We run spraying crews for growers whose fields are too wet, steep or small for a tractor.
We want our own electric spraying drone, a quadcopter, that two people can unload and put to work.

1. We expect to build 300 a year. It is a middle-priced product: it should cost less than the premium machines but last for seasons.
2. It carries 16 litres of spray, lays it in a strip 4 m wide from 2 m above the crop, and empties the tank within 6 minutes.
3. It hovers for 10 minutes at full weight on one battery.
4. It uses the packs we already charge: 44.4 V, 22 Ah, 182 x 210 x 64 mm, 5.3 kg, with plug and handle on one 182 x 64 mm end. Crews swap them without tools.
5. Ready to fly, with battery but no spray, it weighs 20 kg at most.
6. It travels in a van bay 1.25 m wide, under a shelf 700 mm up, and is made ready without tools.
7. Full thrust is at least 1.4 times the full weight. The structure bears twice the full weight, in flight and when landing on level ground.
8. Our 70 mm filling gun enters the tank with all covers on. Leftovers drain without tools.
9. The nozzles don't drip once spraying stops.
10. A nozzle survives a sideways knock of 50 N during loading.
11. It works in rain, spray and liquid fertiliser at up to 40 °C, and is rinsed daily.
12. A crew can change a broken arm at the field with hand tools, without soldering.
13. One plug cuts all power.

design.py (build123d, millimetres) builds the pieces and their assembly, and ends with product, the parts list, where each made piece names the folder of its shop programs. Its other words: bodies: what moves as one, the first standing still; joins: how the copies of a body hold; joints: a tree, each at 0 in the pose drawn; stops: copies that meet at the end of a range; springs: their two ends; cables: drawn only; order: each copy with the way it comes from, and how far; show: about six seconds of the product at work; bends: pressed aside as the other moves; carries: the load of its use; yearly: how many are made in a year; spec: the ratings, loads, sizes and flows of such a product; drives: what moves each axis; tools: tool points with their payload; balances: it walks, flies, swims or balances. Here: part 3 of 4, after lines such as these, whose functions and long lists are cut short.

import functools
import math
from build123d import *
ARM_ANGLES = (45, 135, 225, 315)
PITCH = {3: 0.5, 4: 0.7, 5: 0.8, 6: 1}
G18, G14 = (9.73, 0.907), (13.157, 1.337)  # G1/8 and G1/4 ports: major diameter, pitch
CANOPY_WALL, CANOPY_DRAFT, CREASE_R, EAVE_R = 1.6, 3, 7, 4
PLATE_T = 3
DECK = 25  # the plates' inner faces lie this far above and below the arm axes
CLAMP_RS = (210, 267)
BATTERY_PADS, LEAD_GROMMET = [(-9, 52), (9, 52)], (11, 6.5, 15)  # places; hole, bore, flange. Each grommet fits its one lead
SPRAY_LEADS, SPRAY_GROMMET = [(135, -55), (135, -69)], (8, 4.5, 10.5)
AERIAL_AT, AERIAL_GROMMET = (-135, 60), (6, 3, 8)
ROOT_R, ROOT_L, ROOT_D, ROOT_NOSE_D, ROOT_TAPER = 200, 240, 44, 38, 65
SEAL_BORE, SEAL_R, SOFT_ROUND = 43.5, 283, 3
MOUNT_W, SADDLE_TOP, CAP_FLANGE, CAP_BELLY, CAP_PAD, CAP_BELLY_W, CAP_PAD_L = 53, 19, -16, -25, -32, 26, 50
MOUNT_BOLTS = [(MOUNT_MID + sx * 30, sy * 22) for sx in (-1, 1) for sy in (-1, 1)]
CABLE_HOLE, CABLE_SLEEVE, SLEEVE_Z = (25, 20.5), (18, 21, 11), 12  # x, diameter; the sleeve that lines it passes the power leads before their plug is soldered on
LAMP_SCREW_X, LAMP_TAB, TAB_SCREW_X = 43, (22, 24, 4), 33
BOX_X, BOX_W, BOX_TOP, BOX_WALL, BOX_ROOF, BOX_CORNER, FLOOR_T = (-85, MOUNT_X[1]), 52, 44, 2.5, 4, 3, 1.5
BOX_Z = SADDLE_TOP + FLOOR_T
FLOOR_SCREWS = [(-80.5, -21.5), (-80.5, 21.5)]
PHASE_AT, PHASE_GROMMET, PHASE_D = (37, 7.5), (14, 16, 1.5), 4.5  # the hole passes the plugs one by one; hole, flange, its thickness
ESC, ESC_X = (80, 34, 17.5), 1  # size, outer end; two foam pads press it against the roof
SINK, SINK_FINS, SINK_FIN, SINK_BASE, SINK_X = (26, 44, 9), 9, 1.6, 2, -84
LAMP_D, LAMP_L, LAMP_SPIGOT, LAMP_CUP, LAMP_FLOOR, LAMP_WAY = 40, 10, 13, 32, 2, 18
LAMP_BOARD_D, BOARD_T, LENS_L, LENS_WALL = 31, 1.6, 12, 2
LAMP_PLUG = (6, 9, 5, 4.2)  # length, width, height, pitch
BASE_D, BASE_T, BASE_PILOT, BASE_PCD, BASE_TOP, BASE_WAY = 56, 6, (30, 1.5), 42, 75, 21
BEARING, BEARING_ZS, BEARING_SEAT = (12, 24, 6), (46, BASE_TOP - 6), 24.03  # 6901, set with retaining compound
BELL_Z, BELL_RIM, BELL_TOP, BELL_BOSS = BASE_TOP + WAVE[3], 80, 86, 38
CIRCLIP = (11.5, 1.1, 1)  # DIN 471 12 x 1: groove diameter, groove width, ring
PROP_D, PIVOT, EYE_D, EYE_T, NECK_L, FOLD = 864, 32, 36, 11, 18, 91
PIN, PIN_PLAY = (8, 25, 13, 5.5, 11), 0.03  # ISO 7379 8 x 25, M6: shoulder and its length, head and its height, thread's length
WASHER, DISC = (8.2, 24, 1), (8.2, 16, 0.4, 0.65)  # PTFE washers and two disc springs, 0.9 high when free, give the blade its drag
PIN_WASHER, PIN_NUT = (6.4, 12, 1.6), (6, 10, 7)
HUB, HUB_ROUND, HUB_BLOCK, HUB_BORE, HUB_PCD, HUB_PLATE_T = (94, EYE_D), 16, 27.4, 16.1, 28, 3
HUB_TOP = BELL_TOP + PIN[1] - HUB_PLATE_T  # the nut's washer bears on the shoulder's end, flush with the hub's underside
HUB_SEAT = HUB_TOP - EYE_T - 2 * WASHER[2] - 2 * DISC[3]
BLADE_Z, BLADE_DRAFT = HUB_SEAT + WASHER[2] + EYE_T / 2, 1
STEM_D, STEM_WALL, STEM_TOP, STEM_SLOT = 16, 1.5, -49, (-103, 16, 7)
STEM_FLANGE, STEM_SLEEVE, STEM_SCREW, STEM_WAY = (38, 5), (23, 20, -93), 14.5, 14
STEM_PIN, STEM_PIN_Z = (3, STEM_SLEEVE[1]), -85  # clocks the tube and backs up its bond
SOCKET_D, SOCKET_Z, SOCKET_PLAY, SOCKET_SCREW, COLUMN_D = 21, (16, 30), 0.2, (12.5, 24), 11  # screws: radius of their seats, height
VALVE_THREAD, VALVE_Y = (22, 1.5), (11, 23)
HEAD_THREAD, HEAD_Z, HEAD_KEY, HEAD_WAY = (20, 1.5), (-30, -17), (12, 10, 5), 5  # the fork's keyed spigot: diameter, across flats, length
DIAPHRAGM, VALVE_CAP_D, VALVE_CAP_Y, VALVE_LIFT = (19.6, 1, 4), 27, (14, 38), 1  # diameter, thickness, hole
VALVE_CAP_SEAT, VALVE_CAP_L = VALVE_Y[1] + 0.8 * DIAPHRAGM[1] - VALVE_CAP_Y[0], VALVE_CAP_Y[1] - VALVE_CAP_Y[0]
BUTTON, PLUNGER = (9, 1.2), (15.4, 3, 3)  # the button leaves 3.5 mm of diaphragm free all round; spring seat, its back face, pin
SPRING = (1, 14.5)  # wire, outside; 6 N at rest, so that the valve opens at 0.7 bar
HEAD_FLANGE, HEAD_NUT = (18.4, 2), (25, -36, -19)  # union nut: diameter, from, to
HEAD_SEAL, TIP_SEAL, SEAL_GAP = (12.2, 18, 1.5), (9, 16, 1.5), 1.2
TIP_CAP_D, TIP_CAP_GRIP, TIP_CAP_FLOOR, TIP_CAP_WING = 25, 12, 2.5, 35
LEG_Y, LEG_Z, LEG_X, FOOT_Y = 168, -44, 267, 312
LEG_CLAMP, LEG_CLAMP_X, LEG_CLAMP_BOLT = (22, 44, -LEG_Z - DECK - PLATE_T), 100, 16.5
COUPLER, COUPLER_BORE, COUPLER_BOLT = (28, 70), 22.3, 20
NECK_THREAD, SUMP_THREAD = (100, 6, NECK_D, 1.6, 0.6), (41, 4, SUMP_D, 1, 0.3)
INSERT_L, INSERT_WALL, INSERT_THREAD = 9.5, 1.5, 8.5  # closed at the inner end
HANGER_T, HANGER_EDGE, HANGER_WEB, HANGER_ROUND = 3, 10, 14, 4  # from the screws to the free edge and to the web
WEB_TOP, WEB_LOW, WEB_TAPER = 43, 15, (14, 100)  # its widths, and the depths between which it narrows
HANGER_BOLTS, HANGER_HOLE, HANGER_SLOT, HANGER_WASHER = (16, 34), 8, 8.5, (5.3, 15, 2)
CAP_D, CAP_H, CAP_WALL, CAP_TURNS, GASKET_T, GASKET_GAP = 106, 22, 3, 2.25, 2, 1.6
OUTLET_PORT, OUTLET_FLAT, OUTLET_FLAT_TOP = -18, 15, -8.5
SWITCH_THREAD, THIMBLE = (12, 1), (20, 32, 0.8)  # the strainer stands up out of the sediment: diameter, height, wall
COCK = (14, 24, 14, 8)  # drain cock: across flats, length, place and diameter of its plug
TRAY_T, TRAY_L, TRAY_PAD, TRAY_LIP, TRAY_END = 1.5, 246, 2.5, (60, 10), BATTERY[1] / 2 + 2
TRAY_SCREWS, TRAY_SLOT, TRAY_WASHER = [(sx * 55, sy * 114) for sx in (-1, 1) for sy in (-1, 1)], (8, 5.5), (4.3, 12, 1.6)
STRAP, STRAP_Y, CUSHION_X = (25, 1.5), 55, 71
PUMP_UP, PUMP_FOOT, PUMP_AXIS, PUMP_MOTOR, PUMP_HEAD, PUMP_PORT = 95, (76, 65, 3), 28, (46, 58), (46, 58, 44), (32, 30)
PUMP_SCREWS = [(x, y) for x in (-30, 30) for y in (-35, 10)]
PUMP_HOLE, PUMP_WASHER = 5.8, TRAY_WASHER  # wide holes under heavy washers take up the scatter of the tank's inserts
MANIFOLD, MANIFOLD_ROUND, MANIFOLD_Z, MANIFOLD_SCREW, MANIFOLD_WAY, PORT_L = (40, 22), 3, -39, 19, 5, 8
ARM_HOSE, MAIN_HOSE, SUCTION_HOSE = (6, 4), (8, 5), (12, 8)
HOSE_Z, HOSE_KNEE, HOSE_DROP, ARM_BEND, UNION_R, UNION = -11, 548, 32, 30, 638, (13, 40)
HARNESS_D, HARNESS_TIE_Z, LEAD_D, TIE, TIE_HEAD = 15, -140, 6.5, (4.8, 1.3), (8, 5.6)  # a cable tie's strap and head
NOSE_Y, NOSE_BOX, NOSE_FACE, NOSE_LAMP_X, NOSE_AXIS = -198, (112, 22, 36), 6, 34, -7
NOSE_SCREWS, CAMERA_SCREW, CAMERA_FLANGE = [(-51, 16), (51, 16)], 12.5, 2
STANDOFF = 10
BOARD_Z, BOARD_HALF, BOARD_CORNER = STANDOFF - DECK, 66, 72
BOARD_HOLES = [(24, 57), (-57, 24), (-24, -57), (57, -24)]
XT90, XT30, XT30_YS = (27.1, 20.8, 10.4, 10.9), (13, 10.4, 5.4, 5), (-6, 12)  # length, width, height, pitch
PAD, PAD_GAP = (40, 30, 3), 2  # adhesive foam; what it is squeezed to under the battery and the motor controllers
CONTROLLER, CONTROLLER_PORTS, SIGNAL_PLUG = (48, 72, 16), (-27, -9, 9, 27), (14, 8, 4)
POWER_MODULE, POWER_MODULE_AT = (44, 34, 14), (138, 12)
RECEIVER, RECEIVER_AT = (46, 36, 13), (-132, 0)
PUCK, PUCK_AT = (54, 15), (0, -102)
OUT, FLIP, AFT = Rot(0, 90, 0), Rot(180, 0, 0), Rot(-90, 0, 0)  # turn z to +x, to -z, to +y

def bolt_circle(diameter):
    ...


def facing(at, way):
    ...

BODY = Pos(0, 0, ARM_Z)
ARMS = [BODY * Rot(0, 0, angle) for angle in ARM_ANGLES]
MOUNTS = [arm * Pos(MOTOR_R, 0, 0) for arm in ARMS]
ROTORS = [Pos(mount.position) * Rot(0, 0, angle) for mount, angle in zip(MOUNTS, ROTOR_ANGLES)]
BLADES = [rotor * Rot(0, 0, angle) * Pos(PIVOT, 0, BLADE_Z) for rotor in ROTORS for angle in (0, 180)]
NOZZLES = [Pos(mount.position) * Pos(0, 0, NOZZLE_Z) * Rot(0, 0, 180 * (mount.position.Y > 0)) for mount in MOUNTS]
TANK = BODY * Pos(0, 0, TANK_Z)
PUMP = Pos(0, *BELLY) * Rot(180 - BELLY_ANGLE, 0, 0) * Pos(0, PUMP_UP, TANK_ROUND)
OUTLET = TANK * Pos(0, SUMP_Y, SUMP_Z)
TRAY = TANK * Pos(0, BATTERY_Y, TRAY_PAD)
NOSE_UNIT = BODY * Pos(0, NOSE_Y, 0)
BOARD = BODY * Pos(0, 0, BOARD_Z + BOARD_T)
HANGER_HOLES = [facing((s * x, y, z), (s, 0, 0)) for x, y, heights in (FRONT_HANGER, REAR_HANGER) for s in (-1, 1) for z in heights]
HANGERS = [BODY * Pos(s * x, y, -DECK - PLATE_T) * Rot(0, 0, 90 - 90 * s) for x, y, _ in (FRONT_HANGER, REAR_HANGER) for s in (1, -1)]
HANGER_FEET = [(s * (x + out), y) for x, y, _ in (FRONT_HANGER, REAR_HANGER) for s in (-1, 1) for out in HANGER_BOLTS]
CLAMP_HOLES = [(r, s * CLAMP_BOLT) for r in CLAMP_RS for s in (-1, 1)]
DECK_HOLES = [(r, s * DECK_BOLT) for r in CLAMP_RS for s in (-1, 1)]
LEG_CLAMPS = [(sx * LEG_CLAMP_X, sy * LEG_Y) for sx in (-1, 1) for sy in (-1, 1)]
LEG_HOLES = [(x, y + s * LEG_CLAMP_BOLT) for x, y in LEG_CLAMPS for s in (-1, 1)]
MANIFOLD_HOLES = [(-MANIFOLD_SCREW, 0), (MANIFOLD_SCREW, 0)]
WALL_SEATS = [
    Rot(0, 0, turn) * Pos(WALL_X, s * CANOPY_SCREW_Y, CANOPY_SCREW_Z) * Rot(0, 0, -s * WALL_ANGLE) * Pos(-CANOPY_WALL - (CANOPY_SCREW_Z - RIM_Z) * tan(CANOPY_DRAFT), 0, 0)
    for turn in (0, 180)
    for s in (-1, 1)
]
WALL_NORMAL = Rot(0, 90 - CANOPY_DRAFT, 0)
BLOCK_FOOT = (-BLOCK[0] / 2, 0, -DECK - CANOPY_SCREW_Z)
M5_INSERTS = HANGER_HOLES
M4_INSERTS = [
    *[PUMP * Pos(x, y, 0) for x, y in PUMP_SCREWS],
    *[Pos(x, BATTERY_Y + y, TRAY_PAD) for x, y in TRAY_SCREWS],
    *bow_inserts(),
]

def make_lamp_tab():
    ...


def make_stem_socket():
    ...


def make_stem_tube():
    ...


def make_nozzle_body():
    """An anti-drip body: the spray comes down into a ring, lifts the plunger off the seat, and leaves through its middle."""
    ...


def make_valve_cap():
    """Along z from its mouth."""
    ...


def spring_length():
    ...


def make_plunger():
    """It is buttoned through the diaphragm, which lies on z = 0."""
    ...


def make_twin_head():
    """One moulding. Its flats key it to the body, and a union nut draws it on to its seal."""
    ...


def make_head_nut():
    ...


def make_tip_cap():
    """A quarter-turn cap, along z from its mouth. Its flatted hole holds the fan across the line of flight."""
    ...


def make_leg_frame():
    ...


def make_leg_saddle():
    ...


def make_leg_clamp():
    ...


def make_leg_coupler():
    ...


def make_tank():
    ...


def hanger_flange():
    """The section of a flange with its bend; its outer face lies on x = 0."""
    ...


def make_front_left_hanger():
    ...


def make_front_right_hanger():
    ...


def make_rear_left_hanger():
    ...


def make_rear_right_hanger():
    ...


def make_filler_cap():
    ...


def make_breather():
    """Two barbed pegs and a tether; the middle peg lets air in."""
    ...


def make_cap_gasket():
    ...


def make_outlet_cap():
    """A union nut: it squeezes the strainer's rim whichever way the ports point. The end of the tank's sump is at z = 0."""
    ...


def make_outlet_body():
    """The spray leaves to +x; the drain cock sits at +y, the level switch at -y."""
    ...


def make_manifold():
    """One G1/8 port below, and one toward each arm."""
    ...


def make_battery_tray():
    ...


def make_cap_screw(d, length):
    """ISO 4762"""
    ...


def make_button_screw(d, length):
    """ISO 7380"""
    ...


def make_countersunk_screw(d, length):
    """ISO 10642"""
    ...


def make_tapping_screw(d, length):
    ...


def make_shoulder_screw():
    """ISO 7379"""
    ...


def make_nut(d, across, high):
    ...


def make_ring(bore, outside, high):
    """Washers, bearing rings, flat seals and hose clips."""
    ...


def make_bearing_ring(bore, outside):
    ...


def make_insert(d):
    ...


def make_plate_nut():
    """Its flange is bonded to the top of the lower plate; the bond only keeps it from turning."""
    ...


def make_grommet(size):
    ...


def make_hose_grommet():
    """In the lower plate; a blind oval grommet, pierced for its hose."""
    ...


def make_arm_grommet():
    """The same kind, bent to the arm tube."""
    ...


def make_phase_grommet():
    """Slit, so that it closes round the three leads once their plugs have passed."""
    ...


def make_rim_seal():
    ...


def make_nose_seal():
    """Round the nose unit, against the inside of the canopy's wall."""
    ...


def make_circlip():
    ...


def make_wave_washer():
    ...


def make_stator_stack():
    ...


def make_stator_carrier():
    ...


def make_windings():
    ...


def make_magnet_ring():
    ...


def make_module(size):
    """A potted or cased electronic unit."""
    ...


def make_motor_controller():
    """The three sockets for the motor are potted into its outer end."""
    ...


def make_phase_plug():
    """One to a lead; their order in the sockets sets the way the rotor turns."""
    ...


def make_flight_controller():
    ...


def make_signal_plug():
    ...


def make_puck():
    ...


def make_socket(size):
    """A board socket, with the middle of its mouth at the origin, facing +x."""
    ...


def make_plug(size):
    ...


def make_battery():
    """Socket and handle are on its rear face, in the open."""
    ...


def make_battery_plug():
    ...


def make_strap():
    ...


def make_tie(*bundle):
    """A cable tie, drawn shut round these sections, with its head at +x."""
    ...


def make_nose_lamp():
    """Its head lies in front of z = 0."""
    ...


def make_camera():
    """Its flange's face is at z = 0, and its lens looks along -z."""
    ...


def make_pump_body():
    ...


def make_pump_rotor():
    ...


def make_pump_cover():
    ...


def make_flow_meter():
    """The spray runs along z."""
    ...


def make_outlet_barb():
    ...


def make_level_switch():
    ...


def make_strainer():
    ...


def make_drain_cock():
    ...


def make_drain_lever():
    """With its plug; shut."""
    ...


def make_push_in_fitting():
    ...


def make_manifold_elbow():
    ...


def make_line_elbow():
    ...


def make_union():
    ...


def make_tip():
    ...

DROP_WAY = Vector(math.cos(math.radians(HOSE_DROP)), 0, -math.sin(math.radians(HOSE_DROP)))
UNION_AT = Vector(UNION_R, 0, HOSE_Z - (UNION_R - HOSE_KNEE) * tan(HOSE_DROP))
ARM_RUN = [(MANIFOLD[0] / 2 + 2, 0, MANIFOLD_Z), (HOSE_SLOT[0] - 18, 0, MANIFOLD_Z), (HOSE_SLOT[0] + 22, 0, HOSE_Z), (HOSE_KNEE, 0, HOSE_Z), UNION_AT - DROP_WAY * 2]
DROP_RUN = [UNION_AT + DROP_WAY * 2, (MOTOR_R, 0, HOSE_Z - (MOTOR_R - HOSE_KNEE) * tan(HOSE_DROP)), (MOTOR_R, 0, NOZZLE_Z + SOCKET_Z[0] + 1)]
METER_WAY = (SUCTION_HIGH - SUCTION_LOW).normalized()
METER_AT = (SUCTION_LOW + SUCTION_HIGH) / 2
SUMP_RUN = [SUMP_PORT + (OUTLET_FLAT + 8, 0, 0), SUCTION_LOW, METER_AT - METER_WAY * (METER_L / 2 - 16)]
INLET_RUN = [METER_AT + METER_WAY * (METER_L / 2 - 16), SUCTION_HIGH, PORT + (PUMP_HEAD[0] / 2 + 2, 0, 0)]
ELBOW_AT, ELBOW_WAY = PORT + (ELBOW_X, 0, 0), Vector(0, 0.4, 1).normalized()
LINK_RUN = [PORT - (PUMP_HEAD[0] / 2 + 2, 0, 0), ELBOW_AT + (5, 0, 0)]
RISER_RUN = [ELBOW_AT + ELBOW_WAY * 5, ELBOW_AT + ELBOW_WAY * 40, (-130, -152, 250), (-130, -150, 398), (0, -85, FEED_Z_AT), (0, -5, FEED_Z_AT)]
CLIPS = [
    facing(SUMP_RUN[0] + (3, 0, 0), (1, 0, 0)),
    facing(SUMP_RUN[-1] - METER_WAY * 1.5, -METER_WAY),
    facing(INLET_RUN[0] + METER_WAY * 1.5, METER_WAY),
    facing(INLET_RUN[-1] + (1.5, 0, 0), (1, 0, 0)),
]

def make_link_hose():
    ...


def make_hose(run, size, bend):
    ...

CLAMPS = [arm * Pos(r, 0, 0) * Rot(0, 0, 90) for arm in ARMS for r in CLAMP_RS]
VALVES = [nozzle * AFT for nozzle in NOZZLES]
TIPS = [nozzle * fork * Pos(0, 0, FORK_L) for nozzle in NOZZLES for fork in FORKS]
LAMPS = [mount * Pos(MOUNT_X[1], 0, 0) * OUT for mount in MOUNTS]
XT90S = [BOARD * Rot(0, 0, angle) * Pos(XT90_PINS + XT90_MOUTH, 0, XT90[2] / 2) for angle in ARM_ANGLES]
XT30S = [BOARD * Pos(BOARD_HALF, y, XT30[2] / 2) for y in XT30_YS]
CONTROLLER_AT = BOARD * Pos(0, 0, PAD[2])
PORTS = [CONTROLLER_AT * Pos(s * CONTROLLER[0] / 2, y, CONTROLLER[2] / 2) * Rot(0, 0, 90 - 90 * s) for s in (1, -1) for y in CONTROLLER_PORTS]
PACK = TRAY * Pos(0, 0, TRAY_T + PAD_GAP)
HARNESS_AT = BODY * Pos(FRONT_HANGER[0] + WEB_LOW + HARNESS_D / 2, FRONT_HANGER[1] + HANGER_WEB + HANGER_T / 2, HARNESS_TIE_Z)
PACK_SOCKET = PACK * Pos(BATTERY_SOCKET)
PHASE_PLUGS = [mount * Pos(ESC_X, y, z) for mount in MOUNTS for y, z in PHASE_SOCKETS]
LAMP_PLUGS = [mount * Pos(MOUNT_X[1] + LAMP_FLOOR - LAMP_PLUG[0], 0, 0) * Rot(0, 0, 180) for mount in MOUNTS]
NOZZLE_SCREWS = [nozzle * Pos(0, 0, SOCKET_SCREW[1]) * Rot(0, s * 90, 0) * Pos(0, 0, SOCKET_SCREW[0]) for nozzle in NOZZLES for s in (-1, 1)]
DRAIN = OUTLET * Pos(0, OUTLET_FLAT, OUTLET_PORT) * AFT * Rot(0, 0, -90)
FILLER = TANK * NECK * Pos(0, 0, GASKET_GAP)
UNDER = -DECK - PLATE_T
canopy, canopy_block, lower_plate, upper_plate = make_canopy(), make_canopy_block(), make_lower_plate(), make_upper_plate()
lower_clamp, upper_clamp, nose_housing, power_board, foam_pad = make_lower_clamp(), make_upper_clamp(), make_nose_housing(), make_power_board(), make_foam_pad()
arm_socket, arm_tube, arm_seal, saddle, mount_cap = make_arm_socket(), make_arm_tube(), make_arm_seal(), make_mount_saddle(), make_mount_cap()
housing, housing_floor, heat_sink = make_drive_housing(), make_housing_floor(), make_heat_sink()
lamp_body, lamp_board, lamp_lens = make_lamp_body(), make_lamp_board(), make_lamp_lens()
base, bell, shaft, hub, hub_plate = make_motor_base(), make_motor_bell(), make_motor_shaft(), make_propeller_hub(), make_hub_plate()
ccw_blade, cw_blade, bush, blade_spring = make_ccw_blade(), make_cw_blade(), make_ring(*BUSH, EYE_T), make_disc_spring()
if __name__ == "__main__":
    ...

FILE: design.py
    stem_socket, stem_tube, nozzle_body, valve_cap = make_stem_socket(), make_stem_tube(), make_nozzle_body(), make_valve_cap()
    diaphragm, plunger, spring = make_ring(DIAPHRAGM[2], *DIAPHRAGM[:2]), make_plunger(), make_ring(SPRING[1] - 2 * SPRING[0], SPRING[1], spring_length())
    twin_head, head_nut, tip_cap, stem_pin = make_twin_head(), make_head_nut(), make_tip_cap(), make_ring(STEM_PIN[0] - 1.2, *STEM_PIN)
    leg, leg_saddle, leg_clamp, coupler = make_leg_frame(), make_leg_saddle(), make_leg_clamp(), make_leg_coupler()
    hose_grommet, arm_grommet, phase_grommet, phase_plug = make_hose_grommet(), make_arm_grommet(), make_phase_grommet(), make_phase_plug()
    lamp_tab, lamp_socket, lamp_plug, carrier = make_lamp_tab(), make_socket(LAMP_PLUG), make_plug(LAMP_PLUG), make_stator_carrier()
    blade_screw, pin_washer, pin_nut = make_shoulder_screw(), make_ring(*PIN_WASHER), make_nut(*PIN_NUT)
    hanger_washer, tray_washer, lead_tie = make_ring(*HANGER_WASHER), make_ring(*TRAY_WASHER), make_tie(Circle(LEAD_D / 2))
    stack, windings, magnets, circlip, wave = make_stator_stack(), make_windings(), make_magnet_ring(), make_circlip(), make_wave_washer()
    inner_ring, outer_ring = make_bearing_ring(BEARING[0], 15.8), make_bearing_ring(16.4, BEARING[1])  # balls and recessed seals go with the outer ring
    esc, tip, union, push_in = make_motor_controller(), make_tip(), make_union(), make_push_in_fitting()
    arm_hose, drop_hose = make_hose(ARM_RUN, ARM_HOSE, ARM_BEND), make_hose(DROP_RUN, ARM_HOSE, 20)
    washer, head_seal, tip_seal, cable_sleeve = make_ring(*WASHER), make_ring(*HEAD_SEAL), make_ring(*TIP_SEAL), make_ring(*CABLE_SLEEVE)
    clip, lead_grommet, spray_grommet = make_ring(SUCTION_HOSE[0] - 0.3, SUCTION_HOSE[0] + 1.1, 6), make_grommet(LEAD_GROMMET), make_grommet(SPRAY_GROMMET)
    m4_insert, m5_insert, plate_nut = make_insert(4), make_insert(5), make_plate_nut()
    lock_nut, lamp_nut, standoff = make_nut(4, 7, 5), make_nut(10, 16, 5), make_nut(3, 5.5, STANDOFF)
    xt90_socket, xt90_plug, xt30_socket, xt30_plug, signal_plug = make_socket(XT90), make_plug(XT90), make_socket(XT30), make_plug(XT30), make_signal_plug()
    nose_lamp, strap, pump_washer = make_nose_lamp(), make_strap(), make_ring(*PUMP_WASHER)
    m3x6, m3x8, m4x10, m4x25, m4x35 = (make_button_screw(*size) for size in ((3, 6), (3, 8), (4, 10), (4, 25), (4, 35)))
    m3x10, m4x8, m5x10, m5x12 = (make_button_screw(*size) for size in ((3, 10), (4, 8), (5, 10), (5, 12)))
    m3x12, deck_screw, m4x12, m4x16, clamp_screw, m4x45 = (make_cap_screw(*size) for size in ((3, 12), (4, 10), (4, 12), (4, 16), (4, 35), (4, 45)))
    motor_screw, nose_screw, camera_screw = make_countersunk_screw(4, 10), make_tapping_screw(2.9, 9.5), make_tapping_screw(2.2, 6.5)

    assembly = Compound(children=[
        BODY * Pos(0, 0, UNDER) * lower_plate,  # Lower plate-1
        BODY * Pos(0, 0, DECK) * upper_plate,  # Upper plate-1
        BODY * canopy,  # Canopy-1
        BODY * Pos(0, 0, UNDER) * make_rim_seal(),  # Rim seal-1
        *[BODY * seat * canopy_block for seat in WALL_SEATS],  # Canopy block
        *[BODY * seat * Pos(BLOCK_FOOT) * Pos(0, 0, -PLATE_T) * FLIP * m3x8 for seat in WALL_SEATS],  # Block screw
        *[BODY * seat * WALL_NORMAL * Pos(0, 0, CANOPY_WALL) * m3x8 for seat in WALL_SEATS],  # Canopy screw
        *[clamp * Rot(-90, 0, 0) * lower_clamp for clamp in CLAMPS],  # Lower clamp
        *[clamp * Rot(90, 0, 0) * upper_clamp for clamp in CLAMPS],  # Upper clamp
        *[arm * Pos(x, y, UNDER) * FLIP * m4x10 for arm in ARMS for x, y in CLAMP_HOLES],  # Clamp foot screw
        *[arm * Pos(x, y, DECK) * clamp_screw for arm in ARMS for x, y in CLAMP_HOLES],  # Clamp screw
        *[arm * Pos(x, y, DECK + PLATE_T) * deck_screw for arm in ARMS for x, y in DECK_HOLES],  # Deck screw
        *[arm * Pos(CLAMP_RS[0], 0, DECK + PLATE_T) * m4x12 for arm in ARMS],  # Clocking screw
        *[BODY * Pos(x, y, -DECK) * plate_nut for x, y in HANGER_FEET],  # Plate nut
        *[BODY * Pos(x, y, -DECK) * lead_grommet for x, y in BATTERY_PADS],  # Lead grommet
        *[BODY * Pos(x, y, -DECK) * spray_grommet for x, y in SPRAY_LEADS],  # Harness grommet
        *[arm * hose_grommet for arm in ARMS],  # Hose grommet
        BODY * Pos(*AERIAL_AT, -DECK) * make_grommet(AERIAL_GROMMET),  # Aerial grommet-1
        NOSE_UNIT * nose_housing,  # Nose housing-1
        NOSE_UNIT * make_nose_seal(),  # Nose seal-1
        *[NOSE_UNIT * Pos(x, y, UNDER) * FLIP * nose_screw for x, y in NOSE_SCREWS],  # Nose screw
        *[NOSE_UNIT * Pos(s * NOSE_LAMP_X, 0, NOSE_AXIS) * AFT * nose_lamp for s in (-1, 1)],  # Nose lamp
        *[NOSE_UNIT * Pos(s * NOSE_LAMP_X, NOSE_FACE, NOSE_AXIS) * AFT * lamp_nut for s in (-1, 1)],  # Lamp nut
        NOSE_UNIT * Pos(0, NOSE_FACE, NOSE_AXIS) * AFT * make_camera(),  # Camera-1
        *[NOSE_UNIT * Pos(s * CAMERA_SCREW, NOSE_FACE + CAMERA_FLANGE, NOSE_AXIS) * AFT * camera_screw for s in (-1, 1)],  # Camera screw
        *[BODY * Pos(x, y, -DECK) * standoff for x, y in BOARD_HOLES],  # Standoff
        *[BODY * Pos(x, y, UNDER) * FLIP * m3x8 for x, y in BOARD_HOLES],  # Standoff screw
        BODY * Pos(0, 0, BOARD_Z) * power_board,  # Power board-1
        *[BOARD * Pos(x, y, 0) * m3x6 for x, y in BOARD_HOLES],  # Board screw
        *[place * xt90_socket for place in XT90S],  # Arm power socket
        *[place * xt90_plug for place in XT90S],  # Arm power plug
        *[place * xt30_socket for place in XT30S],  # Small power socket
        *[place * xt30_plug for place in XT30S],  # Small power plug
        *[BOARD * Pos(0, s * CONTROLLER[1] / 4, 0) * foam_pad for s in (-1, 1)],  # Foam pad
        *[BODY * Pos(x, y, z) * foam_pad for (x, y), z in ((POWER_MODULE_AT, -DECK), (RECEIVER_AT, -DECK), (PUCK_AT, DECK + PLATE_T))],  # Foam pad
        *[mount * Pos(ESC_X - ESC[0] / 2 + s * (PAD[0] / 2 + 0.5), 0, BOX_Z) * foam_pad for mount in MOUNTS for s in (-1, 1)],  # Foam pad
        *[TRAY * Pos(sx * CUSHION_X, sy * STRAP_Y, TRAY_T) * Rot(0, 0, 90) * foam_pad for sx in (-1, 1) for sy in (-1, 1)],  # Foam pad
        CONTROLLER_AT * make_flight_controller(),  # Flight controller-1
        *[port * signal_plug for port in PORTS],  # Signal plug
        BODY * Pos(*POWER_MODULE_AT, PAD[2] - DECK) * make_module(POWER_MODULE),  # Power module-1
        BODY * Pos(*RECEIVER_AT, PAD[2] - DECK) * make_module(RECEIVER),  # Receiver-1
        BODY * Pos(*PUCK_AT, DECK + PLATE_T + PAD[2]) * make_puck(),  # Satellite puck-1
        *[arm * Pos(ROOT_R, 0, 0) * OUT * arm_socket for arm in ARMS],  # Arm socket
        *[mount * arm_tube for mount in MOUNTS],  # Arm tube
        *[arm * arm_grommet for arm in ARMS],  # Arm grommet
        *[arm * Pos(SEAL_R, 0, 0) * OUT * arm_seal for arm in ARMS],  # Arm seal
        *[mount * saddle for mount in MOUNTS],  # Mount saddle
        *[mount * mount_cap for mount in MOUNTS],  # Mount cap
        *[mount * Pos(CABLE_HOLE[0], 0, SLEEVE_Z) * cable_sleeve for mount in MOUNTS],  # Cable sleeve
        *[mount * Pos(x, y, CAP_FLANGE) * FLIP * m4x45 for mount in MOUNTS for x, y in MOUNT_BOLTS],  # Mount screw
        *[mount * housing for mount in MOUNTS],  # Drive housing
        *[mount * Pos(0, 0, SADDLE_TOP) * housing_floor for mount in MOUNTS],  # Housing floor
        *[mount * Pos(x, y, SADDLE_TOP) * FLIP * m3x8 for mount in MOUNTS for x, y in FLOOR_SCREWS],  # Floor screw
        *[mount * Pos(ESC_X - ESC[0] / 2, 0, BOX_Z + PAD_GAP) * esc for mount in MOUNTS],  # Motor controller
        *[place * phase_plug for place in PHASE_PLUGS],  # Phase plug

        *[mount * Pos(*PHASE_AT, BOX_TOP) * phase_grommet for mount in MOUNTS],  # Phase grommet
        *[mount * Pos(SINK_X, 0, BOX_TOP) * heat_sink for mount in MOUNTS],  # Heat sink
        *[lamp * lamp_body for lamp in LAMPS],  # Lamp body
        *[lamp * Pos(0, 0, LAMP_FLOOR) * lamp_board for lamp in LAMPS],  # Lamp board
        *[lamp * Pos(0, 0, LAMP_FLOOR + BOARD_T) * lamp_lens for lamp in LAMPS],  # Lamp lens
        *[place * lamp_socket for place in LAMP_PLUGS],  # Lamp socket
        *[place * lamp_plug for place in LAMP_PLUGS],  # Lamp plug
        *[mount * Pos(0, 0, CAP_BELLY - LAMP_TAB[2]) * lamp_tab for mount in MOUNTS],  # Lamp tab
        *[mount * Pos(TAB_SCREW_X, 0, CAP_BELLY - LAMP_TAB[2]) * FLIP * m3x10 for mount in MOUNTS],  # Tab screw
        *[mount * Pos(LAMP_SCREW_X, 0, CAP_BELLY) * FLIP * m4x16 for mount in MOUNTS],  # Key screw
        *[mount * base for mount in MOUNTS],  # Motor base
        *[mount * Pos(x, y, BOX_TOP - BOX_ROOF) * FLIP * Pos(0, 0, -0.12) * motor_screw for mount in MOUNTS for x, y in bolt_circle(BASE_PCD)],  # Motor screw
        *[mount * Pos(0, 0, z) * outer_ring for mount in MOUNTS for z in BEARING_ZS],  # Bearing outer ring
        *[mount * Pos(0, 0, z) * inner_ring for mount in MOUNTS for z in BEARING_ZS],  # Bearing inner ring
        *[mount * stack for mount in MOUNTS],  # Stator
        *[mount * carrier for mount in MOUNTS],  # Stator carrier
        *[mount * windings for mount in MOUNTS],  # Windings
        *[rotor * magnets for rotor in ROTORS],  # Magnet ring
        *[rotor * bell for rotor in ROTORS],  # Motor bell
        *[rotor * shaft for rotor in ROTORS],  # Motor shaft
        *[rotor * Pos(0, 0, BASE_TOP) * wave for rotor in ROTORS],  # Wave washer
        *[rotor * Pos(0, 0, BEARING_ZS[0] - CIRCLIP[2]) * circlip for rotor in ROTORS],  # Circlip
        *[rotor * hub for rotor in ROTORS],  # Propeller hub
        *[rotor * Pos(0, 0, HUB_TOP) * hub_plate for rotor in ROTORS],  # Hub plate
        *[rotor * Pos(x, y, HUB_TOP + HUB_PLATE_T) * m4x35 for rotor in ROTORS for x, y in bolt_circle(HUB_PCD)],  # Hub screw
        *[blade * Pos(0, 0, HUB_TOP + HUB_PLATE_T - BLADE_Z) * blade_screw for blade in BLADES],  # Blade screw
        *[blade * Pos(0, 0, BELL_TOP - BLADE_Z) * FLIP * pin_washer for blade in BLADES],  # Pivot washer
        *[blade * Pos(0, 0, BELL_TOP - PIN_WASHER[2] - BLADE_Z) * FLIP * pin_nut for blade in BLADES],  # Pivot nut
        *[blade * Pos(0, 0, -EYE_T / 2) * bush for blade in BLADES],  # Pivot bush
        *[blade * seat * blade_spring for blade in BLADES for seat in (Pos(0, 0, EYE_T / 2 + WASHER[2]), Pos(0, 0, HUB_TOP - BLADE_Z) * FLIP)],  # Blade spring
        *[blade * Pos(0, 0, z) * washer for blade in BLADES for z in (HUB_SEAT - BLADE_Z, EYE_T / 2)],  # Blade washer
        *[blade * ccw_blade for blade in BLADES[0:2] + BLADES[4:6]],  # CCW blade
        *[blade * cw_blade for blade in BLADES[2:4] + BLADES[6:8]],  # CW blade
        *[mount * stem_socket for mount in MOUNTS],  # Stem socket
        *[mount * Pos(s * STEM_SCREW, 0, CAP_PAD - STEM_FLANGE[1]) * FLIP * m3x12 for mount in MOUNTS for s in (-1, 1)],  # Stem screw
        *[mount * stem_tube for mount in MOUNTS],  # Stem tube
        *[mount * Pos(0, -STEM_PIN[1] / 2, STEM_PIN_Z) * AFT * stem_pin for mount in MOUNTS],  # Stem pin
        *[place * m3x6 for place in NOZZLE_SCREWS],  # Nozzle screw
        *[nozzle * nozzle_body for nozzle in NOZZLES],  # Nozzle body
        *[valve * Pos(0, 0, VALVE_Y[1]) * diaphragm for valve in VALVES],  # Diaphragm
        *[valve * Pos(0, 0, VALVE_Y[1]) * plunger for valve in VALVES],  # Plunger
        *[valve * Pos(0, 0, VALVE_Y[1] + DIAPHRAGM[1] + PLUNGER[1]) * spring for valve in VALVES],  # Valve spring
        *[valve * Pos(0, 0, VALVE_CAP_Y[0]) * valve_cap for valve in VALVES],  # Valve cap
        *[nozzle * twin_head for nozzle in NOZZLES],  # Twin head
        *[nozzle * head_nut for nozzle in NOZZLES],  # Head nut
        *[nozzle * Pos(0, 0, HEAD_Z[0]) * FLIP * head_seal for nozzle in NOZZLES],  # Head seal
        *[place * tip_seal for place in TIPS],  # Tip seal
        *[place * Pos(0, 0, SEAL_GAP) * tip for place in TIPS],  # Spray tip
        *[place * Pos(0, 0, -TIP_CAP_GRIP) * tip_cap for place in TIPS],  # Tip cap
        *[arm * arm_hose for arm in ARMS],  # Arm hose
        *[arm * facing(UNION_AT, DROP_WAY) * union for arm in ARMS],  # Hose union
        *[arm * drop_hose for arm in ARMS],  # Drop hose
        BODY * Pos(0, 0, MANIFOLD_Z) * Rot(0, 0, ARM_ANGLES[0]) * make_manifold(),  # Manifold-1
        *[BODY * Pos(x, y, -DECK) * make_button_screw(4, 12) for x, y in MANIFOLD_HOLES],  # Manifold screw
        *[arm * Pos(MANIFOLD[0] / 2, 0, MANIFOLD_Z) * OUT * push_in for arm in ARMS],  # Push-in fitting
        BODY * Pos(0, 0, MANIFOLD_Z - MANIFOLD[1] / 2) * Rot(0, 0, -90) * FLIP * make_manifold_elbow(),  # Manifold elbow-1
        *[BODY * Rot(0, 0, angle) * leg for angle in (0, 180)],  # Leg frame
        *[BODY * Pos(0, s * LEG_Y, LEG_Z) * OUT * coupler for s in (-1, 1)],  # Leg coupler
        *[BODY * Rot(0, 0, angle) * Pos(s * COUPLER_BOLT, LEG_Y + COUPLER[0] / 2, LEG_Z) * AFT * m4x35 for angle in (180, 0) for s in (-1, 1)],  # Coupler screw
        *[BODY * Rot(0, 0, angle) * Pos(s * COUPLER_BOLT, LEG_Y - COUPLER[0] / 2, LEG_Z) * AFT * FLIP * lock_nut for angle in (180, 0) for s in (-1, 1)],  # Coupler nut
        *[BODY * Pos(x, y, LEG_Z) * leg_saddle for x, y in LEG_CLAMPS],  # Leg saddle
        *[BODY * Pos(x, y, LEG_Z) * FLIP * leg_clamp for x, y in LEG_CLAMPS],  # Leg clamp
        *[BODY * Pos(x, y, -DECK) * m4x8 for x, y in LEG_HOLES],  # Saddle screw
        *[BODY * Pos(x, y, LEG_Z - LEG_CLAMP[2]) * FLIP * m4x25 for x, y in LEG_HOLES],  # Leg screw
        TANK * make_tank(),  # Tank-1
        *[TANK * place * m5_insert for place in M5_INSERTS],  # Hanger insert
        *[TANK * place * m4_insert for place in M4_INSERTS],  # Small insert
        HANGERS[0] * make_front_left_hanger(),  # Front left hanger-1
        HANGERS[1] * make_front_right_hanger(),  # Front right hanger-1
        HANGERS[2] * make_rear_left_hanger(),  # Rear left hanger-1
        HANGERS[3] * make_rear_right_hanger(),  # Rear right hanger-1
        *[BODY * Pos(x, y, UNDER - HANGER_T) * FLIP * hanger_washer for x, y in HANGER_FEET],  # Hanger washer
        *[BODY * Pos(x, y, UNDER - HANGER_T - HANGER_WASHER[2]) * FLIP * m5x12 for x, y in HANGER_FEET],  # Hanger screw
        *[TANK * place * Pos(0, 0, HANGER_T) * m5x10 for place in HANGER_HOLES],  # Tank screw
        FILLER * make_filler_cap(),  # Filler cap-1
        FILLER * Pos(0, 0, -GASKET_T) * make_cap_gasket(),  # Cap gasket-1
        FILLER * Pos(0, 0, CAP_WALL) * make_breather(),  # Breather-1
        OUTLET * make_outlet_cap(),  # Outlet cap-1
        OUTLET * make_outlet_body(),  # Outlet body-1
        DRAIN * make_drain_cock(),  # Drain cock-1
        DRAIN * make_drain_lever(),  # Drain lever-1
        OUTLET * Pos(0, 0, -GASKET_GAP) * make_strainer(),  # Strainer-1
        OUTLET * Pos(OUTLET_FLAT, 0, OUTLET_PORT) * OUT * make_outlet_barb(),  # Outlet barb-1
        OUTLET * Pos(0, -OUTLET_FLAT, OUTLET_PORT) * AFT * FLIP * make_level_switch(),  # Level switch-1
        TANK * PUMP * make_pump_body(),  # Pump body-1
        TANK * PUMP * make_pump_rotor(),  # Pump rotor-1
        TANK * PUMP * make_pump_cover(),  # Pump cover-1
        *[TANK * PUMP * Pos(x, y, PUMP_FOOT[2]) * pump_washer for x, y in PUMP_SCREWS],  # Pump washer
        *[TANK * PUMP * Pos(x, y, PUMP_FOOT[2] + PUMP_WASHER[2]) * make_button_screw(4, 12) for x, y in PUMP_SCREWS],  # Pump screw
        Location() * make_hose(SUMP_RUN, SUCTION_HOSE, 40),  # Sump hose-1
        facing(METER_AT, METER_WAY) * make_flow_meter(),  # Flow meter-1
        Location() * make_hose(INLET_RUN, SUCTION_HOSE, 40),  # Inlet hose-1
        *[place * clip for place in CLIPS],  # Hose clip
        Location() * make_link_hose(),  # Link hose-1
        facing(LINK_RUN[0] - (1, 0, 0), (-1, 0, 0)) * make_ring(MAIN_HOSE[0], MAIN_HOSE[0] + 1.2, 5),  # Link clip-1
        Plane(ELBOW_AT, x_dir=(1, 0, 0), z_dir=ELBOW_WAY).location * make_line_elbow(),  # Line elbow-1
        Location() * make_hose(RISER_RUN, MAIN_HOSE, 40),  # Riser hose-1
        TRAY * make_battery_tray(),  # Battery tray-1
        *[TRAY * Pos(x, y, TRAY_T) * tray_washer for x, y in TRAY_SCREWS],  # Tray washer
        *[TRAY * Pos(x, y, TRAY_T + TRAY_WASHER[2]) * m4x10 for x, y in TRAY_SCREWS],  # Tray screw
        PACK * make_battery(),  # Battery-1
        *[TRAY * Pos(0, s * STRAP_Y, 0) * strap for s in (-1, 1)],  # Battery strap
        PACK_SOCKET * make_battery_plug(),  # Battery plug-1
        HARNESS_AT * make_tie(Circle(HARNESS_D / 2), Pos(-WEB_LOW - HARNESS_D / 2, -HANGER_WEB - HANGER_T / 2) * hanger_flange()),  # Harness tie-1
        *[BODY * Pos(x, y, 2 - DECK) * Rot(0, 0, -90) * lead_tie for x, y in BATTERY_PADS],  # Lead tie
    ])


def copies(name, *numbers):
    return [f"{name}-{n}" for n in numbers]


def run(name, count):
    return copies(name, *range(1, count + 1))


def share(name, each, k):
    """The copies of a piece that belong to arm k (1 to 4), `each` to an arm."""
    return copies(name, *range(each * (k - 1) + 1, each * k + 1))


def blade_name(b):
    """Blades 1 to 8, two to a rotor."""
    rotor, second = divmod(b - 1, 2)
    return f"{'CW' if rotor % 2 else 'CCW'} blade-{rotor // 2 * 2 + second + 1}"


def point(place, at=(0, 0, 0)):
    return [round(v, 4) for v in (place * Pos(at)).position]


def way(place, toward=(0, 0, 1)):
    return [round(v, 6) for v in ((place * Pos(toward)).position - place.position).normalized()]


def put(names, toward=(0, 0, 1), travel=60):
    return {"put": [names] if isinstance(names, str) else names, "from": list(toward), "travel": travel}


def group(name, first, *steps):
    return {"group": name, "steps": [{"put": [first] if isinstance(first, str) else first}, *steps]}


def laid(name, how):
    return {"put": [name], "in_place": how}


def made(name, material, finish, **more):
    return {name: {"folder": name.lower().replace(" ", "_"), "material": material, "finish": finish, **more}}


def bought(name, finish, material, grams, **more):
    return {"bought": name, "finish": finish, "material": material, "grams": grams, **more}


def thread(male, size, start, end):
    return {"male": male, "d": size[0], "pitch": size[1], "from": list(start), "to": list(end)}


def hose(size, grams):
    return bought(f"polyurethane hose {size[0]} x {size[1]}", "clear", "TPU", grams, flexible=True, tube=size[0])


def cable(d, finish, *stations):
    """Stations: (place, point, direction), the last two in that place's coordinates."""
    return {"d": d, "finish": finish, "through": [["frame", point(place, at), way(place, toward)] for place, at, toward in stations]}


X, Y, Z, BACK, FORE, BELOW = (1, 0, 0), (0, 1, 0), (0, 0, 1), (-1, 0, 0), (0, -1, 0), (0, 0, -1)
ARM_NUMBERS = (1, 2, 3, 4)
ALU, PROFILE, SHEET = "aluminium 6061-T6", "aluminium 6063-T6", "aluminium 5052-H32"
ORANGE, BLACK, BRIGHT, DARK = "#f2640c anodised", "black anodised", "bright aluminium", "black plastic"
MOTOR_SET = "frameless outrunner motor 9616, 110 KV, 48 V 90 A"
BLADE_SET = "folding propeller blades 34 x 11, carbon-filled nylon with moulded-in bush, CCW and CW, sold in pairs matched to 0.1 g, for 4200 rpm"
NOZZLE_UNIT = "twin anti-drip spray nozzle for a 16 mm stem, 6 mm push-in inlet, tip strainers, bayonet caps, flat-fan tips 65-01, 0.39 l/min each at 3 bar"
DRAIN_UNIT = "mini ball valve G1/8 with 7 mm hose tail"
SPONGE_STRIP = "self-adhesive EPDM sponge strip 3 x 3"
FRAME_PLATES = "pair of frame plates, quasi-isotropic carbon-fibre laminate 3 mm with a glass ply on each face, supplied routed to shape with sealed edges"
PUMP_UNIT = "brushless motor 48 V 60 W with diaphragm pump head, 5 l/min, 3.5 bar, bypass at 4.5 bar, IP67"

PIECES = {
    **made("Canopy", "ASA", "#ff7608 plastic"),
    **made("Canopy block", ALU, BRIGHT),
    "Lower plate": bought(FRAME_PLATES, "#1c1c1f plastic", "carbon fibre", 753),
    "Upper plate": bought(FRAME_PLATES, "#1c1c1f plastic", "carbon fibre", 440),
    **made("Lower clamp", ALU, BRIGHT),
    **made("Upper clamp", ALU, BRIGHT),
    **made("Nose housing", "PA12", DARK),
    **made("Power board", "FR4", "black"),
    **made("Foam pad", "foam", "dark grey foam"),
    **made("Arm socket", ALU, BLACK),
    **made("Arm seal", "rubber EPDM", "black rubber"),
    **made("Mount saddle", PROFILE, ORANGE),
    **made("Mount cap", PROFILE, ORANGE),
    **made("Drive housing", ALU, ORANGE),
    **made("Housing floor", SHEET, BLACK),
    **made("Heat sink", PROFILE, BRIGHT),
    **made("Lamp body", ALU, BRIGHT),
    **made("Lamp tab", SHEET, BRIGHT),
    **made("Lamp board", "FR4", "white"),
    **made("Lamp lens", "PC", "clear"),
    **made("Motor base", ALU, BLACK),
    **made("Motor bell", ALU, "#d4560f anodised"),
    **made("Motor shaft", "stainless steel 303", "stainless steel"),
    **made("Propeller hub", ALU, BLACK),
    **made("Hub plate", ALU, BLACK),
    **made("Stem socket", ALU, BLACK),
    **made("Stem tube", ALU, BLACK),
    **made("Manifold", "acetal (POM)", DARK),
    **made("Leg frame", ALU, "polished aluminium"),
    **made("Leg coupler", ALU, BLACK),
    **made("Leg saddle", PROFILE, BLACK),
    **made("Leg clamp", PROFILE, BLACK),
    **made("Tank", "HDPE", "#e9eaee plastic"),  # 20 litres to the brim
    **made("Front left hanger", SHEET, BRIGHT),
    **made("Front right hanger", SHEET, BRIGHT),
    **made("Rear left hanger", SHEET, BRIGHT),
    **made("Rear right hanger", SHEET, BRIGHT),
    **made("Filler cap", "PP", "#0b57d8 plastic"),
    **made("Cap gasket", "rubber EPDM", "black rubber"),
    **made("Breather", "silicone", "white rubber"),
    **made("Outlet cap", "acetal (POM)", DARK),
    **made("Outlet body", "acetal (POM)", DARK),
    **made("Battery tray", SHEET, BRIGHT),
    **{name: {"bought": size, "finish": "stainless steel"} for size, names in {
        "ISO7380 M3x6": ("Board screw", "Nozzle screw"),
        "ISO7380 M3x8": ("Block screw", "Canopy screw", "Floor screw", "Standoff screw"),
        "ISO7380 M3x10": ("Tab screw",),
        "ISO7380 M4x8": ("Saddle screw",),
        "ISO7380 M4x10": ("Clamp foot screw", "Tray screw"),
        "ISO7380 M4x12": ("Manifold screw", "Pump screw"),
        "ISO7380 M4x25": ("Leg screw",),
        "ISO7380 M4x35": ("Coupler screw",),
        "ISO7380 M5x10": ("Tank screw",),
        "ISO7380 M5x12": ("Hanger screw",),
        "ISO4762 M3x12": ("Stem screw",),
        "ISO4762 M4x10": ("Deck screw",),
        "ISO4762 M4x12": ("Clocking screw",),
        "ISO4762 M4x16": ("Key screw",),
        "ISO4762 M4x35": ("Clamp screw",),
        "ISO4762 M4x45": ("Mount screw",),
        "ISO10642 M4x10": ("Motor screw",),
        "ISO10511 M4": ("Coupler nut",),
        "ISO7040 M6": ("Pivot nut",),
        "ISO7089 M6": ("Pivot washer",),
        "ISO4035 M10x1": ("Lamp nut",),
        "TAPPING 2.9x9.5": ("Nose screw",),
        "TAPPING 2.2x6.5": ("Camera screw",),
    }.items() for name in names},
    "Hub screw": {"bought": "ISO7380 M4x35", "finish": "blackened steel"},
    "Blade screw": bought("shoulder screw ISO 7379, shoulder 8 x 25, thread M6, class 12.9", "blackened steel", "alloy steel 42CrMo4", 17, threads=[thread(True, (6, 1), (0, 0, -PIN[1]), (0, 0, -PIN[1] - PIN[4]))]),
    "Hanger washer": bought("heavy washer 5.3 x 15 x 2, DIN 7349", "stainless steel", "stainless steel 304", 2.4),
    "Plate nut": bought("flanged nut M5 for bonding, flange 15 x 1", "stainless steel", "stainless steel 304", 2, threads=[thread(False, (5, PITCH[5]), (0, 0, -0.9), (0, 0, 4))]),
    **{name: bought("heavy washer 4.3 x 12 x 1.6, DIN 7349", "stainless steel", "stainless steel 304", 1.2) for name in ("Tray washer", "Pump washer")},
    "Stem pin": bought("spring pin ISO 8752 3 x 20", "stainless steel", "stainless spring steel 301", 0.7),
    "Arm tube": bought("roll-wrapped carbon-fibre tube 35 x 2.5, ground, supplied cut to 550 and drilled", "#1c1c1f plastic", "carbon fibre", 215),
    **{name: bought(f"heavy heat-set insert, knurled, closed end, tapped M{d}", "brass", "brass", grams, threads=[thread(False, (d, PITCH[d]), (0, 0, 0), (0, 0, -INSERT_THREAD))])
       for name, d, grams in (("Hanger insert", 5, 2.6), ("Small insert", 4, 2.2))},
    "Bearing inner ring": {"bought": "BEARING 6901"},
    "Bearing outer ring": {"bought": "BEARING 6901"},
    "Circlip": bought("shaft circlip DIN 471 12 x 1, groove 11.5 x 1.1", "blackened spring steel", "spring steel", 0.5, flexible=True),
    "Wave washer": bought("wave spring washer 12.2 x 18 x 0.2, for 12 mm shaft, 25 N", "bright steel", "spring steel", 0.2, flexible=True),
    "CCW blade": bought(BLADE_SET, "#6e7280 plastic", "carbon-filled nylon", 114),
    "CW blade": bought(BLADE_SET, "#6e7280 plastic", "carbon-filled nylon", 114),
    "Pivot bush": bought(BLADE_SET, "bronze", "phosphor bronze", 6),
    "Blade washer": bought("ptfe washer 8.2 x 24 x 1", "white plastic", "ptfe", 0.9),
    "Blade spring": bought("disc spring DIN 2093 C, 16 x 8.2 x 0.4, 154 N", "stainless steel", "stainless spring steel 301", 0.47, flexible=True),
    "Stator": bought(MOTOR_SET, "steel", "laminated silicon steel", 281),
    "Stator carrier": bought(MOTOR_SET, "bright aluminium", "aluminium", 32),
    "Windings": bought(MOTOR_SET, "copper", "copper, varnished", 135),
    "Magnet ring": bought(MOTOR_SET, "black paint", "steel ring with neodymium magnets", 145),
    "Motor controller": bought("sensorless speed controller 6-14S 100 A, potted, with three 6 mm bullet sockets and 12 V lamp output", DARK, "potted electronics", 95),
    "Phase plug": bought("6 mm gold-plated bullet plug with heat-shrink sleeve, 60 A continuous, 130 A peak", "brass", "brass", 3),
    "Lamp socket": bought("keyed two-pole board socket, 4.2 mm pitch", "white plastic", "PA6", 0.4),
    "Lamp plug": bought("keyed two-pole plug, 4.2 mm pitch", "white plastic", "PA6", 0.4),
    "Phase grommet": bought("slit rubber grommet for a 14 mm hole and three 4.5 mm leads, 4 mm panel", "black rubber", "rubber EPDM", 1.3, flexible=True),
    "Lead grommet": bought("rubber grommet for an 11 mm hole, 11 x 6.5, 3 mm panel", "black rubber", "rubber EPDM", 0.9, flexible=True),
    "Harness grommet": bought("rubber grommet for an 8 mm hole, 8 x 4.5, 3 mm panel", "black rubber", "rubber EPDM", 0.6, flexible=True),
    "Hose grommet": bought("blind oval rubber grommet for a 28 x 12 slot", "black rubber", "rubber EPDM", 1.9, flexible=True),
    "Arm grommet": bought("blind oval rubber grommet for a 28 x 10 slot", "black rubber", "rubber EPDM", 1.2, flexible=True),
    "Rim seal": bought(SPONGE_STRIP, "black foam", "foam", 3),
    "Nose seal": bought(SPONGE_STRIP, "black foam", "foam", 0.4),
    "Aerial grommet": bought("rubber grommet for a 6 mm hole, 6 x 3, 3 mm panel", "black rubber", "rubber EPDM", 0.4, flexible=True),
    "Cable sleeve": bought("silicone tube 18 x 21, 11 long", "black rubber", "silicone", 1.2),
    "Harness tie": bought("cable tie 4.8 x 200, nylon, 220 N", DARK, "nylon", 1, flexible=True),
    "Lead tie": bought("cable tie 4.8 x 200, nylon, 220 N", DARK, "nylon", 1, flexible=True),
    "Standoff": bought("brass spacer pillar, 10 long, tapped M3 through", "brass", "brass", 1.8, threads=[thread(False, (3, 0.5), (0, 0, z), (0, 0, STANDOFF / 2)) for z in (0, STANDOFF)]),
    "Arm power socket": bought("XT90PW board socket, 40 A continuous, 90 A peak", "yellow plastic", "PA6", 10),
    "Arm power plug": bought("XT90 plug with sheath, 40 A continuous, 90 A peak", "yellow plastic", "PA6", 8),
    "Small power socket": bought("XT30PW board socket, 15 A", "yellow plastic", "PA6", 2),
    "Small power plug": bought("XT30 plug, 15 A", "yellow plastic", "PA6", 1.5),
    "Signal plug": bought("keyed signal plug, 2.54 mm pitch", "white plastic", "PA6", 0.5),
    "Flight controller": bought("crop-spraying flight controller 5 V 3 W, with gyroscopes, accelerometers and barometer", "dark grey anodised", "aluminium", 85),
    "Power module": bought("power module, 12S in, 5 V 3 A and 12 V 3 A out", "grey anodised", "aluminium", 40),
    "Receiver": bought("2.4 GHz control and video receiver 12 V 2 W, 12 channels", DARK, "ABS", 30),
    "Satellite puck": bought("satellite receiver with compass 5 V 0.5 W", DARK, "ABS", 40),
    "Camera": bought("first-person camera 12 V 1 W", DARK, "ABS", 12),
    "Nose lamp": bought("LED spot lamp 12 V 1.5 W, M10 x 1 stem", "white plastic", "aluminium", 6, threads=[thread(True, (10, 1), (0, 0, 0), (0, 0, NOSE_FACE + 8))]),
    "Battery": bought("lithium polymer pack 12S 44.4 V 22 Ah, with skid plate, handle, protection board, thermistor and 200 A fuse", "#d5d7da plastic", "lithium pouch cells", 5300),  # 2.45 litres at 2.15 kg each
    "Battery plug": bought("QS9 anti-spark plug, 160 A continuous, 350 A peak", DARK, "PA6", 30),
    "Battery strap": bought("hook-and-loop strap 25 x 650", "light grey fabric", "fabric", 16, flexible=True),
    "Pump body": bought(PUMP_UNIT, DARK, "PA6-GF30", 262),
    "Pump rotor": bought(PUMP_UNIT, "steel", "steel", 105),
    "Pump cover": bought(PUMP_UNIT, "#d9a514 plastic", "PP", 22),
    "Flow meter": bought("turbine flow meter 5 V, 0.2 to 6 l/min, pulse output", "white plastic", "acetal", 30),
    "Level switch": bought("optical level switch 5 V, M12 x 1, with its FKM seal", DARK, "polysulfone", 8, threads=[thread(True, SWITCH_THREAD, (0, 0, 0), (0, 0, -8))]),
    "Strainer": bought("thimble strainer 20 x 32, 50 mesh stainless, on a 38 mm EPDM rim", "black rubber", "rubber EPDM", 6),
    "Drain cock": bought(DRAIN_UNIT, DARK, "PP", 6, threads=[thread(True, G18, (0, 0, 0), (0, 0, -8))]),
    "Drain lever": bought(DRAIN_UNIT, DARK, "acetal", 2),
    "Outlet barb": bought("hose barb fitting G1/4, hose 8 mm, straight, acetal, with its FKM seal", "white plastic", "acetal", 4, threads=[thread(True, G14, (0, 0, 0), (0, 0, -8))]),
    "Push-in fitting": bought("push-in pneumatic fitting G1/8, 6 mm tube, straight, 10 bar", "nickel", "brass", 14, threads=[thread(True, G18, (0, 0, 0), (0, 0, -6))]),
    "Manifold elbow": bought("push-in elbow G1/8, 8 mm tube, swivelling, 10 bar", DARK, "pbt", 14, threads=[thread(True, G18, (0, 0, 0), (0, 0, -6))]),
    "Line elbow": bought("push-in union elbow, 8 mm tube, 10 bar", DARK, "pbt", 9),
    "Hose union": bought("push-in straight union, 6 mm tube, 10 bar", DARK, "pbt", 5),
    "Hose clip": bought("spring band hose clip 12 mm", "stainless steel", "stainless spring steel 301", 1.5),
    "Link clip": bought("ear hose clip 8 mm", "stainless steel", "stainless steel 304", 0.6),
    "Nozzle body": bought(NOZZLE_UNIT, DARK, "PP-GF30", 16, threads=[thread(False, (3, 0.5), (s * SOCKET_SCREW[0], 0, SOCKET_SCREW[1]), (s * (STEM_D + SOCKET_PLAY) / 2, 0, SOCKET_SCREW[1])) for s in (-1, 1)]
                          + [thread(True, VALVE_THREAD, *[(0, y, 0) for y in VALVE_Y[::-1]]), thread(True, HEAD_THREAD, *[(0, 0, z) for z in HEAD_Z])]),
    "Valve cap": bought(NOZZLE_UNIT, DARK, "PP-GF30", 6, threads=[thread(False, VALVE_THREAD, (0, 0, 0), (0, 0, VALVE_CAP_SEAT))]),
    "Diaphragm": bought(NOZZLE_UNIT, "brown rubber", "rubber FKM", 0.5),
    "Plunger": bought(NOZZLE_UNIT, "white plastic", "acetal", 0.7),  # its face is rubber
    "Valve spring": bought(NOZZLE_UNIT, "stainless steel", "stainless steel 304", 1.3),
    "Twin head": bought(NOZZLE_UNIT, DARK, "PP-GF30", 16),
    "Head nut": bought(NOZZLE_UNIT, DARK, "PP-GF30", 4, threads=[thread(False, HEAD_THREAD, (0, 0, HEAD_NUT[2]), (0, 0, HEAD_Z[0] - SEAL_GAP))]),
    "Head seal": bought(NOZZLE_UNIT, "black rubber", "rubber EPDM", 0.3),
    "Tip seal": bought(NOZZLE_UNIT, "black rubber", "rubber EPDM", 0.3),
    "Spray tip": bought(NOZZLE_UNIT, "#f28a1a plastic", "acetal", 1.2),  # the two fans reach from 5 to 71 degrees each side of plumb
    "Tip cap": bought(NOZZLE_UNIT, "#ee5a10 plastic", "PP-GF30", 5.6),
    "Arm hose": hose(ARM_HOSE, 12),
    "Drop hose": hose(ARM_HOSE, 2),
    "Link hose": hose(MAIN_HOSE, 2),
    "Riser hose": hose(MAIN_HOSE, 17),
    "Sump hose": hose(SUCTION_HOSE, 10),
    "Inlet hose": hose(SUCTION_HOSE, 10),
}

BODIES, JOINTS, STOPS, SPRINGS, DRIVES = {"frame": ["Lower plate-1"]}, [], [], [], []
PADS = [  # what each foam pad sticks to; the battery only lies on its four
    *[("Power board-1", "Flight controller-1")] * 2, ("Lower plate-1", "Power module-1"), ("Lower plate-1", "Receiver-1"), ("Upper plate-1", "Satellite puck-1"),
    *[(f"Housing floor-{k}", f"Motor controller-{k}") for k in ARM_NUMBERS for _ in range(2)], *[("Battery tray-1",)] * 4,
]
TANK_INSERTS = run("Hanger insert", 8) + run("Small insert", 10)
PLATE_GROMMETS = [*run("Lead grommet", 2), *run("Harness grommet", 2), *run("Hose grommet", 4), "Aerial grommet-1"]
# Every screw that goes into metal is set with medium thread-lock, and the plugs under the canopy are sealed with silicone; neither has an entry of its own
JOINS = [
    *[[nut, "Lower plate-1", "glue"] for nut in run("Plate nut", 8)],
    *[[grommet, "Lower plate-1", "snap"] for grommet in PLATE_GROMMETS],
    ["Rim seal-1", "Lower plate-1", "glue"],
    ["Nose seal-1", "Nose housing-1", "glue"],
    *[[socket, "Power board-1", "solder"] for socket in run("Arm power socket", 4) + run("Small power socket", 2)],
    # Plugs are held by their sprung contacts and come out by hand
    *[[f"{kind} power plug-{n}", f"{kind} power socket-{n}", "press"] for kind, numbers in (("Arm", ARM_NUMBERS), ("Small", (1, 2))) for n in numbers],
    *[[plug, "Flight controller-1", "press"] for plug in run("Signal plug", 8)],
    ["Battery plug-1", "Battery-1", "press"],
    *[[f"Foam pad-{n}", piece, "glue"] for n, stuck_to in enumerate(PADS, 1) for piece in stuck_to],
    *[[f"{half}-{n}", f"Leg frame-{2 if n < 3 else 1}", "clamp"] for n in (1, 2, 3, 4) for half in ("Leg saddle", "Leg clamp")],
    *[[insert, "Tank-1", "press"] for insert in TANK_INSERTS],  # knurled, and pressed in hot
    ["Breather-1", "Filler cap-1", "snap"],
    ["Pump cover-1", "Pump body-1", "press"],
    ["Harness tie-1", "Front left hanger-1", "tie"],
    *[[strap, piece, "tie"] for strap in run("Battery strap", 2) for piece in ("Battery-1", "Battery tray-1")],
    *[[a, b, "press"] for a, b in (("Sump hose-1", "Outlet barb-1"), ("Sump hose-1", "Flow meter-1"), ("Inlet hose-1", "Flow meter-1"), ("Inlet hose-1", "Pump body-1"), ("Link hose-1", "Pump body-1"))],
    # A push-in fitting holds its hose with a toothed collet that can be released
    *[[a, b, "press"] for a, b in (("Link hose-1", "Line elbow-1"), ("Riser hose-1", "Line elbow-1"), ("Riser hose-1", "Manifold elbow-1"))],
    *[[f"{a}-{k}", f"{b}-{k}", "press"] for k in ARM_NUMBERS for a, b in (("Arm hose", "Push-in fitting"), ("Arm hose", "Hose union"), ("Drop hose", "Hose union"))],
    *[[f"Hose clip-{n}", "Sump hose-1" if n < 3 else "Inlet hose-1", "clamp"] for n in (1, 2, 3, 4)],
    ["Link clip-1", "Link hose-1", "crimp"],
]

for k, rotor, valve in zip(ARM_NUMBERS, ROTORS, VALVES):
    JOINS += [
        *[[f"{a}-{k}", f"{b}-{k}", how] for a, b, how in (
            ("Arm tube", "Arm socket", "glue"), ("Arm seal", "Arm socket", "press"), ("Mount cap", "Arm tube", "clamp"), ("Mount saddle", "Arm tube", "clamp"),
            ("Cable sleeve", "Mount saddle", "press"), ("Heat sink", "Drive housing", "glue"), ("Lamp board", "Lamp body", "glue"), ("Lamp lens", "Lamp body", "glue"),
            ("Stator carrier", "Motor base", "glue"), ("Magnet ring", "Motor bell", "glue"), ("Motor shaft", "Motor bell", "press"), ("Circlip", "Motor shaft", "snap"),
            ("Stem tube", "Stem socket", "glue"), ("Stem pin", "Stem socket", "press"), ("Drop hose", "Nozzle body", "press"), ("Arm grommet", "Arm tube", "snap"),
            ("Phase grommet", "Drive housing", "snap"), ("Lamp socket", "Lamp board", "solder"), ("Lamp plug", "Lamp socket", "press"),
        )],
        *[[plug, f"Motor controller-{k}", "press"] for plug in share("Phase plug", 3, k)],
        *[[cap, f"Twin head-{k}", "snap"] for cap in share("Tip cap", 2, k)],  # a bayonet; its detent is left off
        *[[clamp, f"Arm socket-{k}", "clamp"] for clamp in share("Lower clamp", 2, k) + share("Upper clamp", 2, k)],
        *[[ring, f"Motor base-{k}", "glue"] for ring in share("Bearing outer ring", 2, k)],
        *[[ring, f"Motor shaft-{k}", "press"] for ring in share("Bearing inner ring", 2, k)],  # a push fit, which the wave washer can shift
    ]
    BODIES[f"rotor {k}"] = [
        *[f"{name}-{k}" for name in ("Motor bell", "Magnet ring", "Motor shaft", "Wave washer", "Circlip", "Propeller hub", "Hub plate")],
        *share("Bearing inner ring", 2, k), *share("Hub screw", 4, k), *share("Blade screw", 2, k), *share("Pivot washer", 2, k), *share("Pivot nut", 2, k),
        *share("Blade spring", 4, k), *share("Blade washer", 4, k),
    ]
    JOINTS.append({"name": f"rotor {k}", "type": "hinge", "on": "frame", "moves": f"rotor {k}", "at": point(rotor, (0, 0, BASE_TOP)), "axis": [0, 0, 1]})
    # 110 rpm/V is 0.087 N m an ampere: 46 A rated, 88 A peak. Hovering full, at 38.0 kg, takes 3.7 N m at 2980 rpm.
    # 3800 rpm lifts 1.6 times that weight, with 6 N m, 69 A and 39 V, which the pack still gives at 280 A
    DRIVES.append({"joint": f"rotor {k}", "by": [f"Stator-{k}", f"Magnet ring-{k}"], "rated": 4, "peak": 7.6, "speed": 22800, "brake": False})
    for b in (2 * k - 1, 2 * k):
        BODIES[f"blade {b}"] = [blade_name(b), f"Pivot bush-{b}"]
        JOINTS.append({"name": f"fold {b}", "type": "hinge", "on": f"rotor {k}", "moves": f"blade {b}", "at": point(BLADES[b - 1]), "axis": [0, 0, 1], "range": [-FOLD, FOLD],
                       "holds_by": [f"Blade washer-{2 * b}", blade_name(b)]})
        STOPS += [{"joint": f"fold {b}", "at": end, "between": [blade_name(b), f"Propeller hub-{k}"]} for end in (-FOLD, FOLD)]
    BODIES[f"valve {k}"] = [f"Plunger-{k}"]
    seat = VALVE_Y[1] + DIAPHRAGM[1] + PLUNGER[1]
    JOINTS.append({"name": f"valve {k}", "type": "slide", "on": "frame", "moves": f"valve {k}", "at": point(valve, (0, 0, seat)), "axis": way(valve), "range": [0, VALVE_LIFT], "holds_by": "load"})
    STOPS += [{"joint": f"valve {k}", "at": at, "between": [f"{a}-{k}", f"{b}-{k}"]} for at, a, b in ((0, "Plunger", "Nozzle body"), (VALVE_LIFT, "Plunger", "Valve cap"))]
    SPRINGS.append({"copy": f"Valve spring-{k}", "from": [f"valve {k}", point(valve, (0, 0, seat))], "to": ["frame", point(valve, (0, 0, seat + spring_length()))]})
BODIES["filler cap"] = ["Filler cap-1", "Cap gasket-1", "Breather-1"]
BODIES["pump rotor"] = ["Pump rotor-1"]
BODIES["drain lever"] = ["Drain lever-1"]
JOINS.append(["Cap gasket-1", "Filler cap-1", "press"])
JOINTS += [
    {"name": "filler", "type": "screw", "on": "frame", "moves": "filler cap", "at": point(FILLER), "axis": way(FILLER), "pitch": NECK_THREAD[1], "range": [0, 360 * CAP_TURNS], "comes_out": True},
    {"name": "pump", "type": "hinge", "on": "frame", "moves": "pump rotor", "at": point(TANK * PUMP, (0, 0, PUMP_AXIS)), "axis": way(TANK * PUMP, Y)},
    {"name": "drain", "type": "hinge", "on": "frame", "moves": "drain lever", "at": point(DRAIN, (0, 0, COCK[2])), "axis": way(DRAIN, FORE), "range": [0, 90], "holds_by": ["Drain cock-1", "Drain lever-1"]},
]
DRIVES.append({"joint": "pump", "by": ["Pump body-1", "Pump rotor-1"], "rated": 0.15, "peak": 0.3, "speed": 18000, "brake": False})
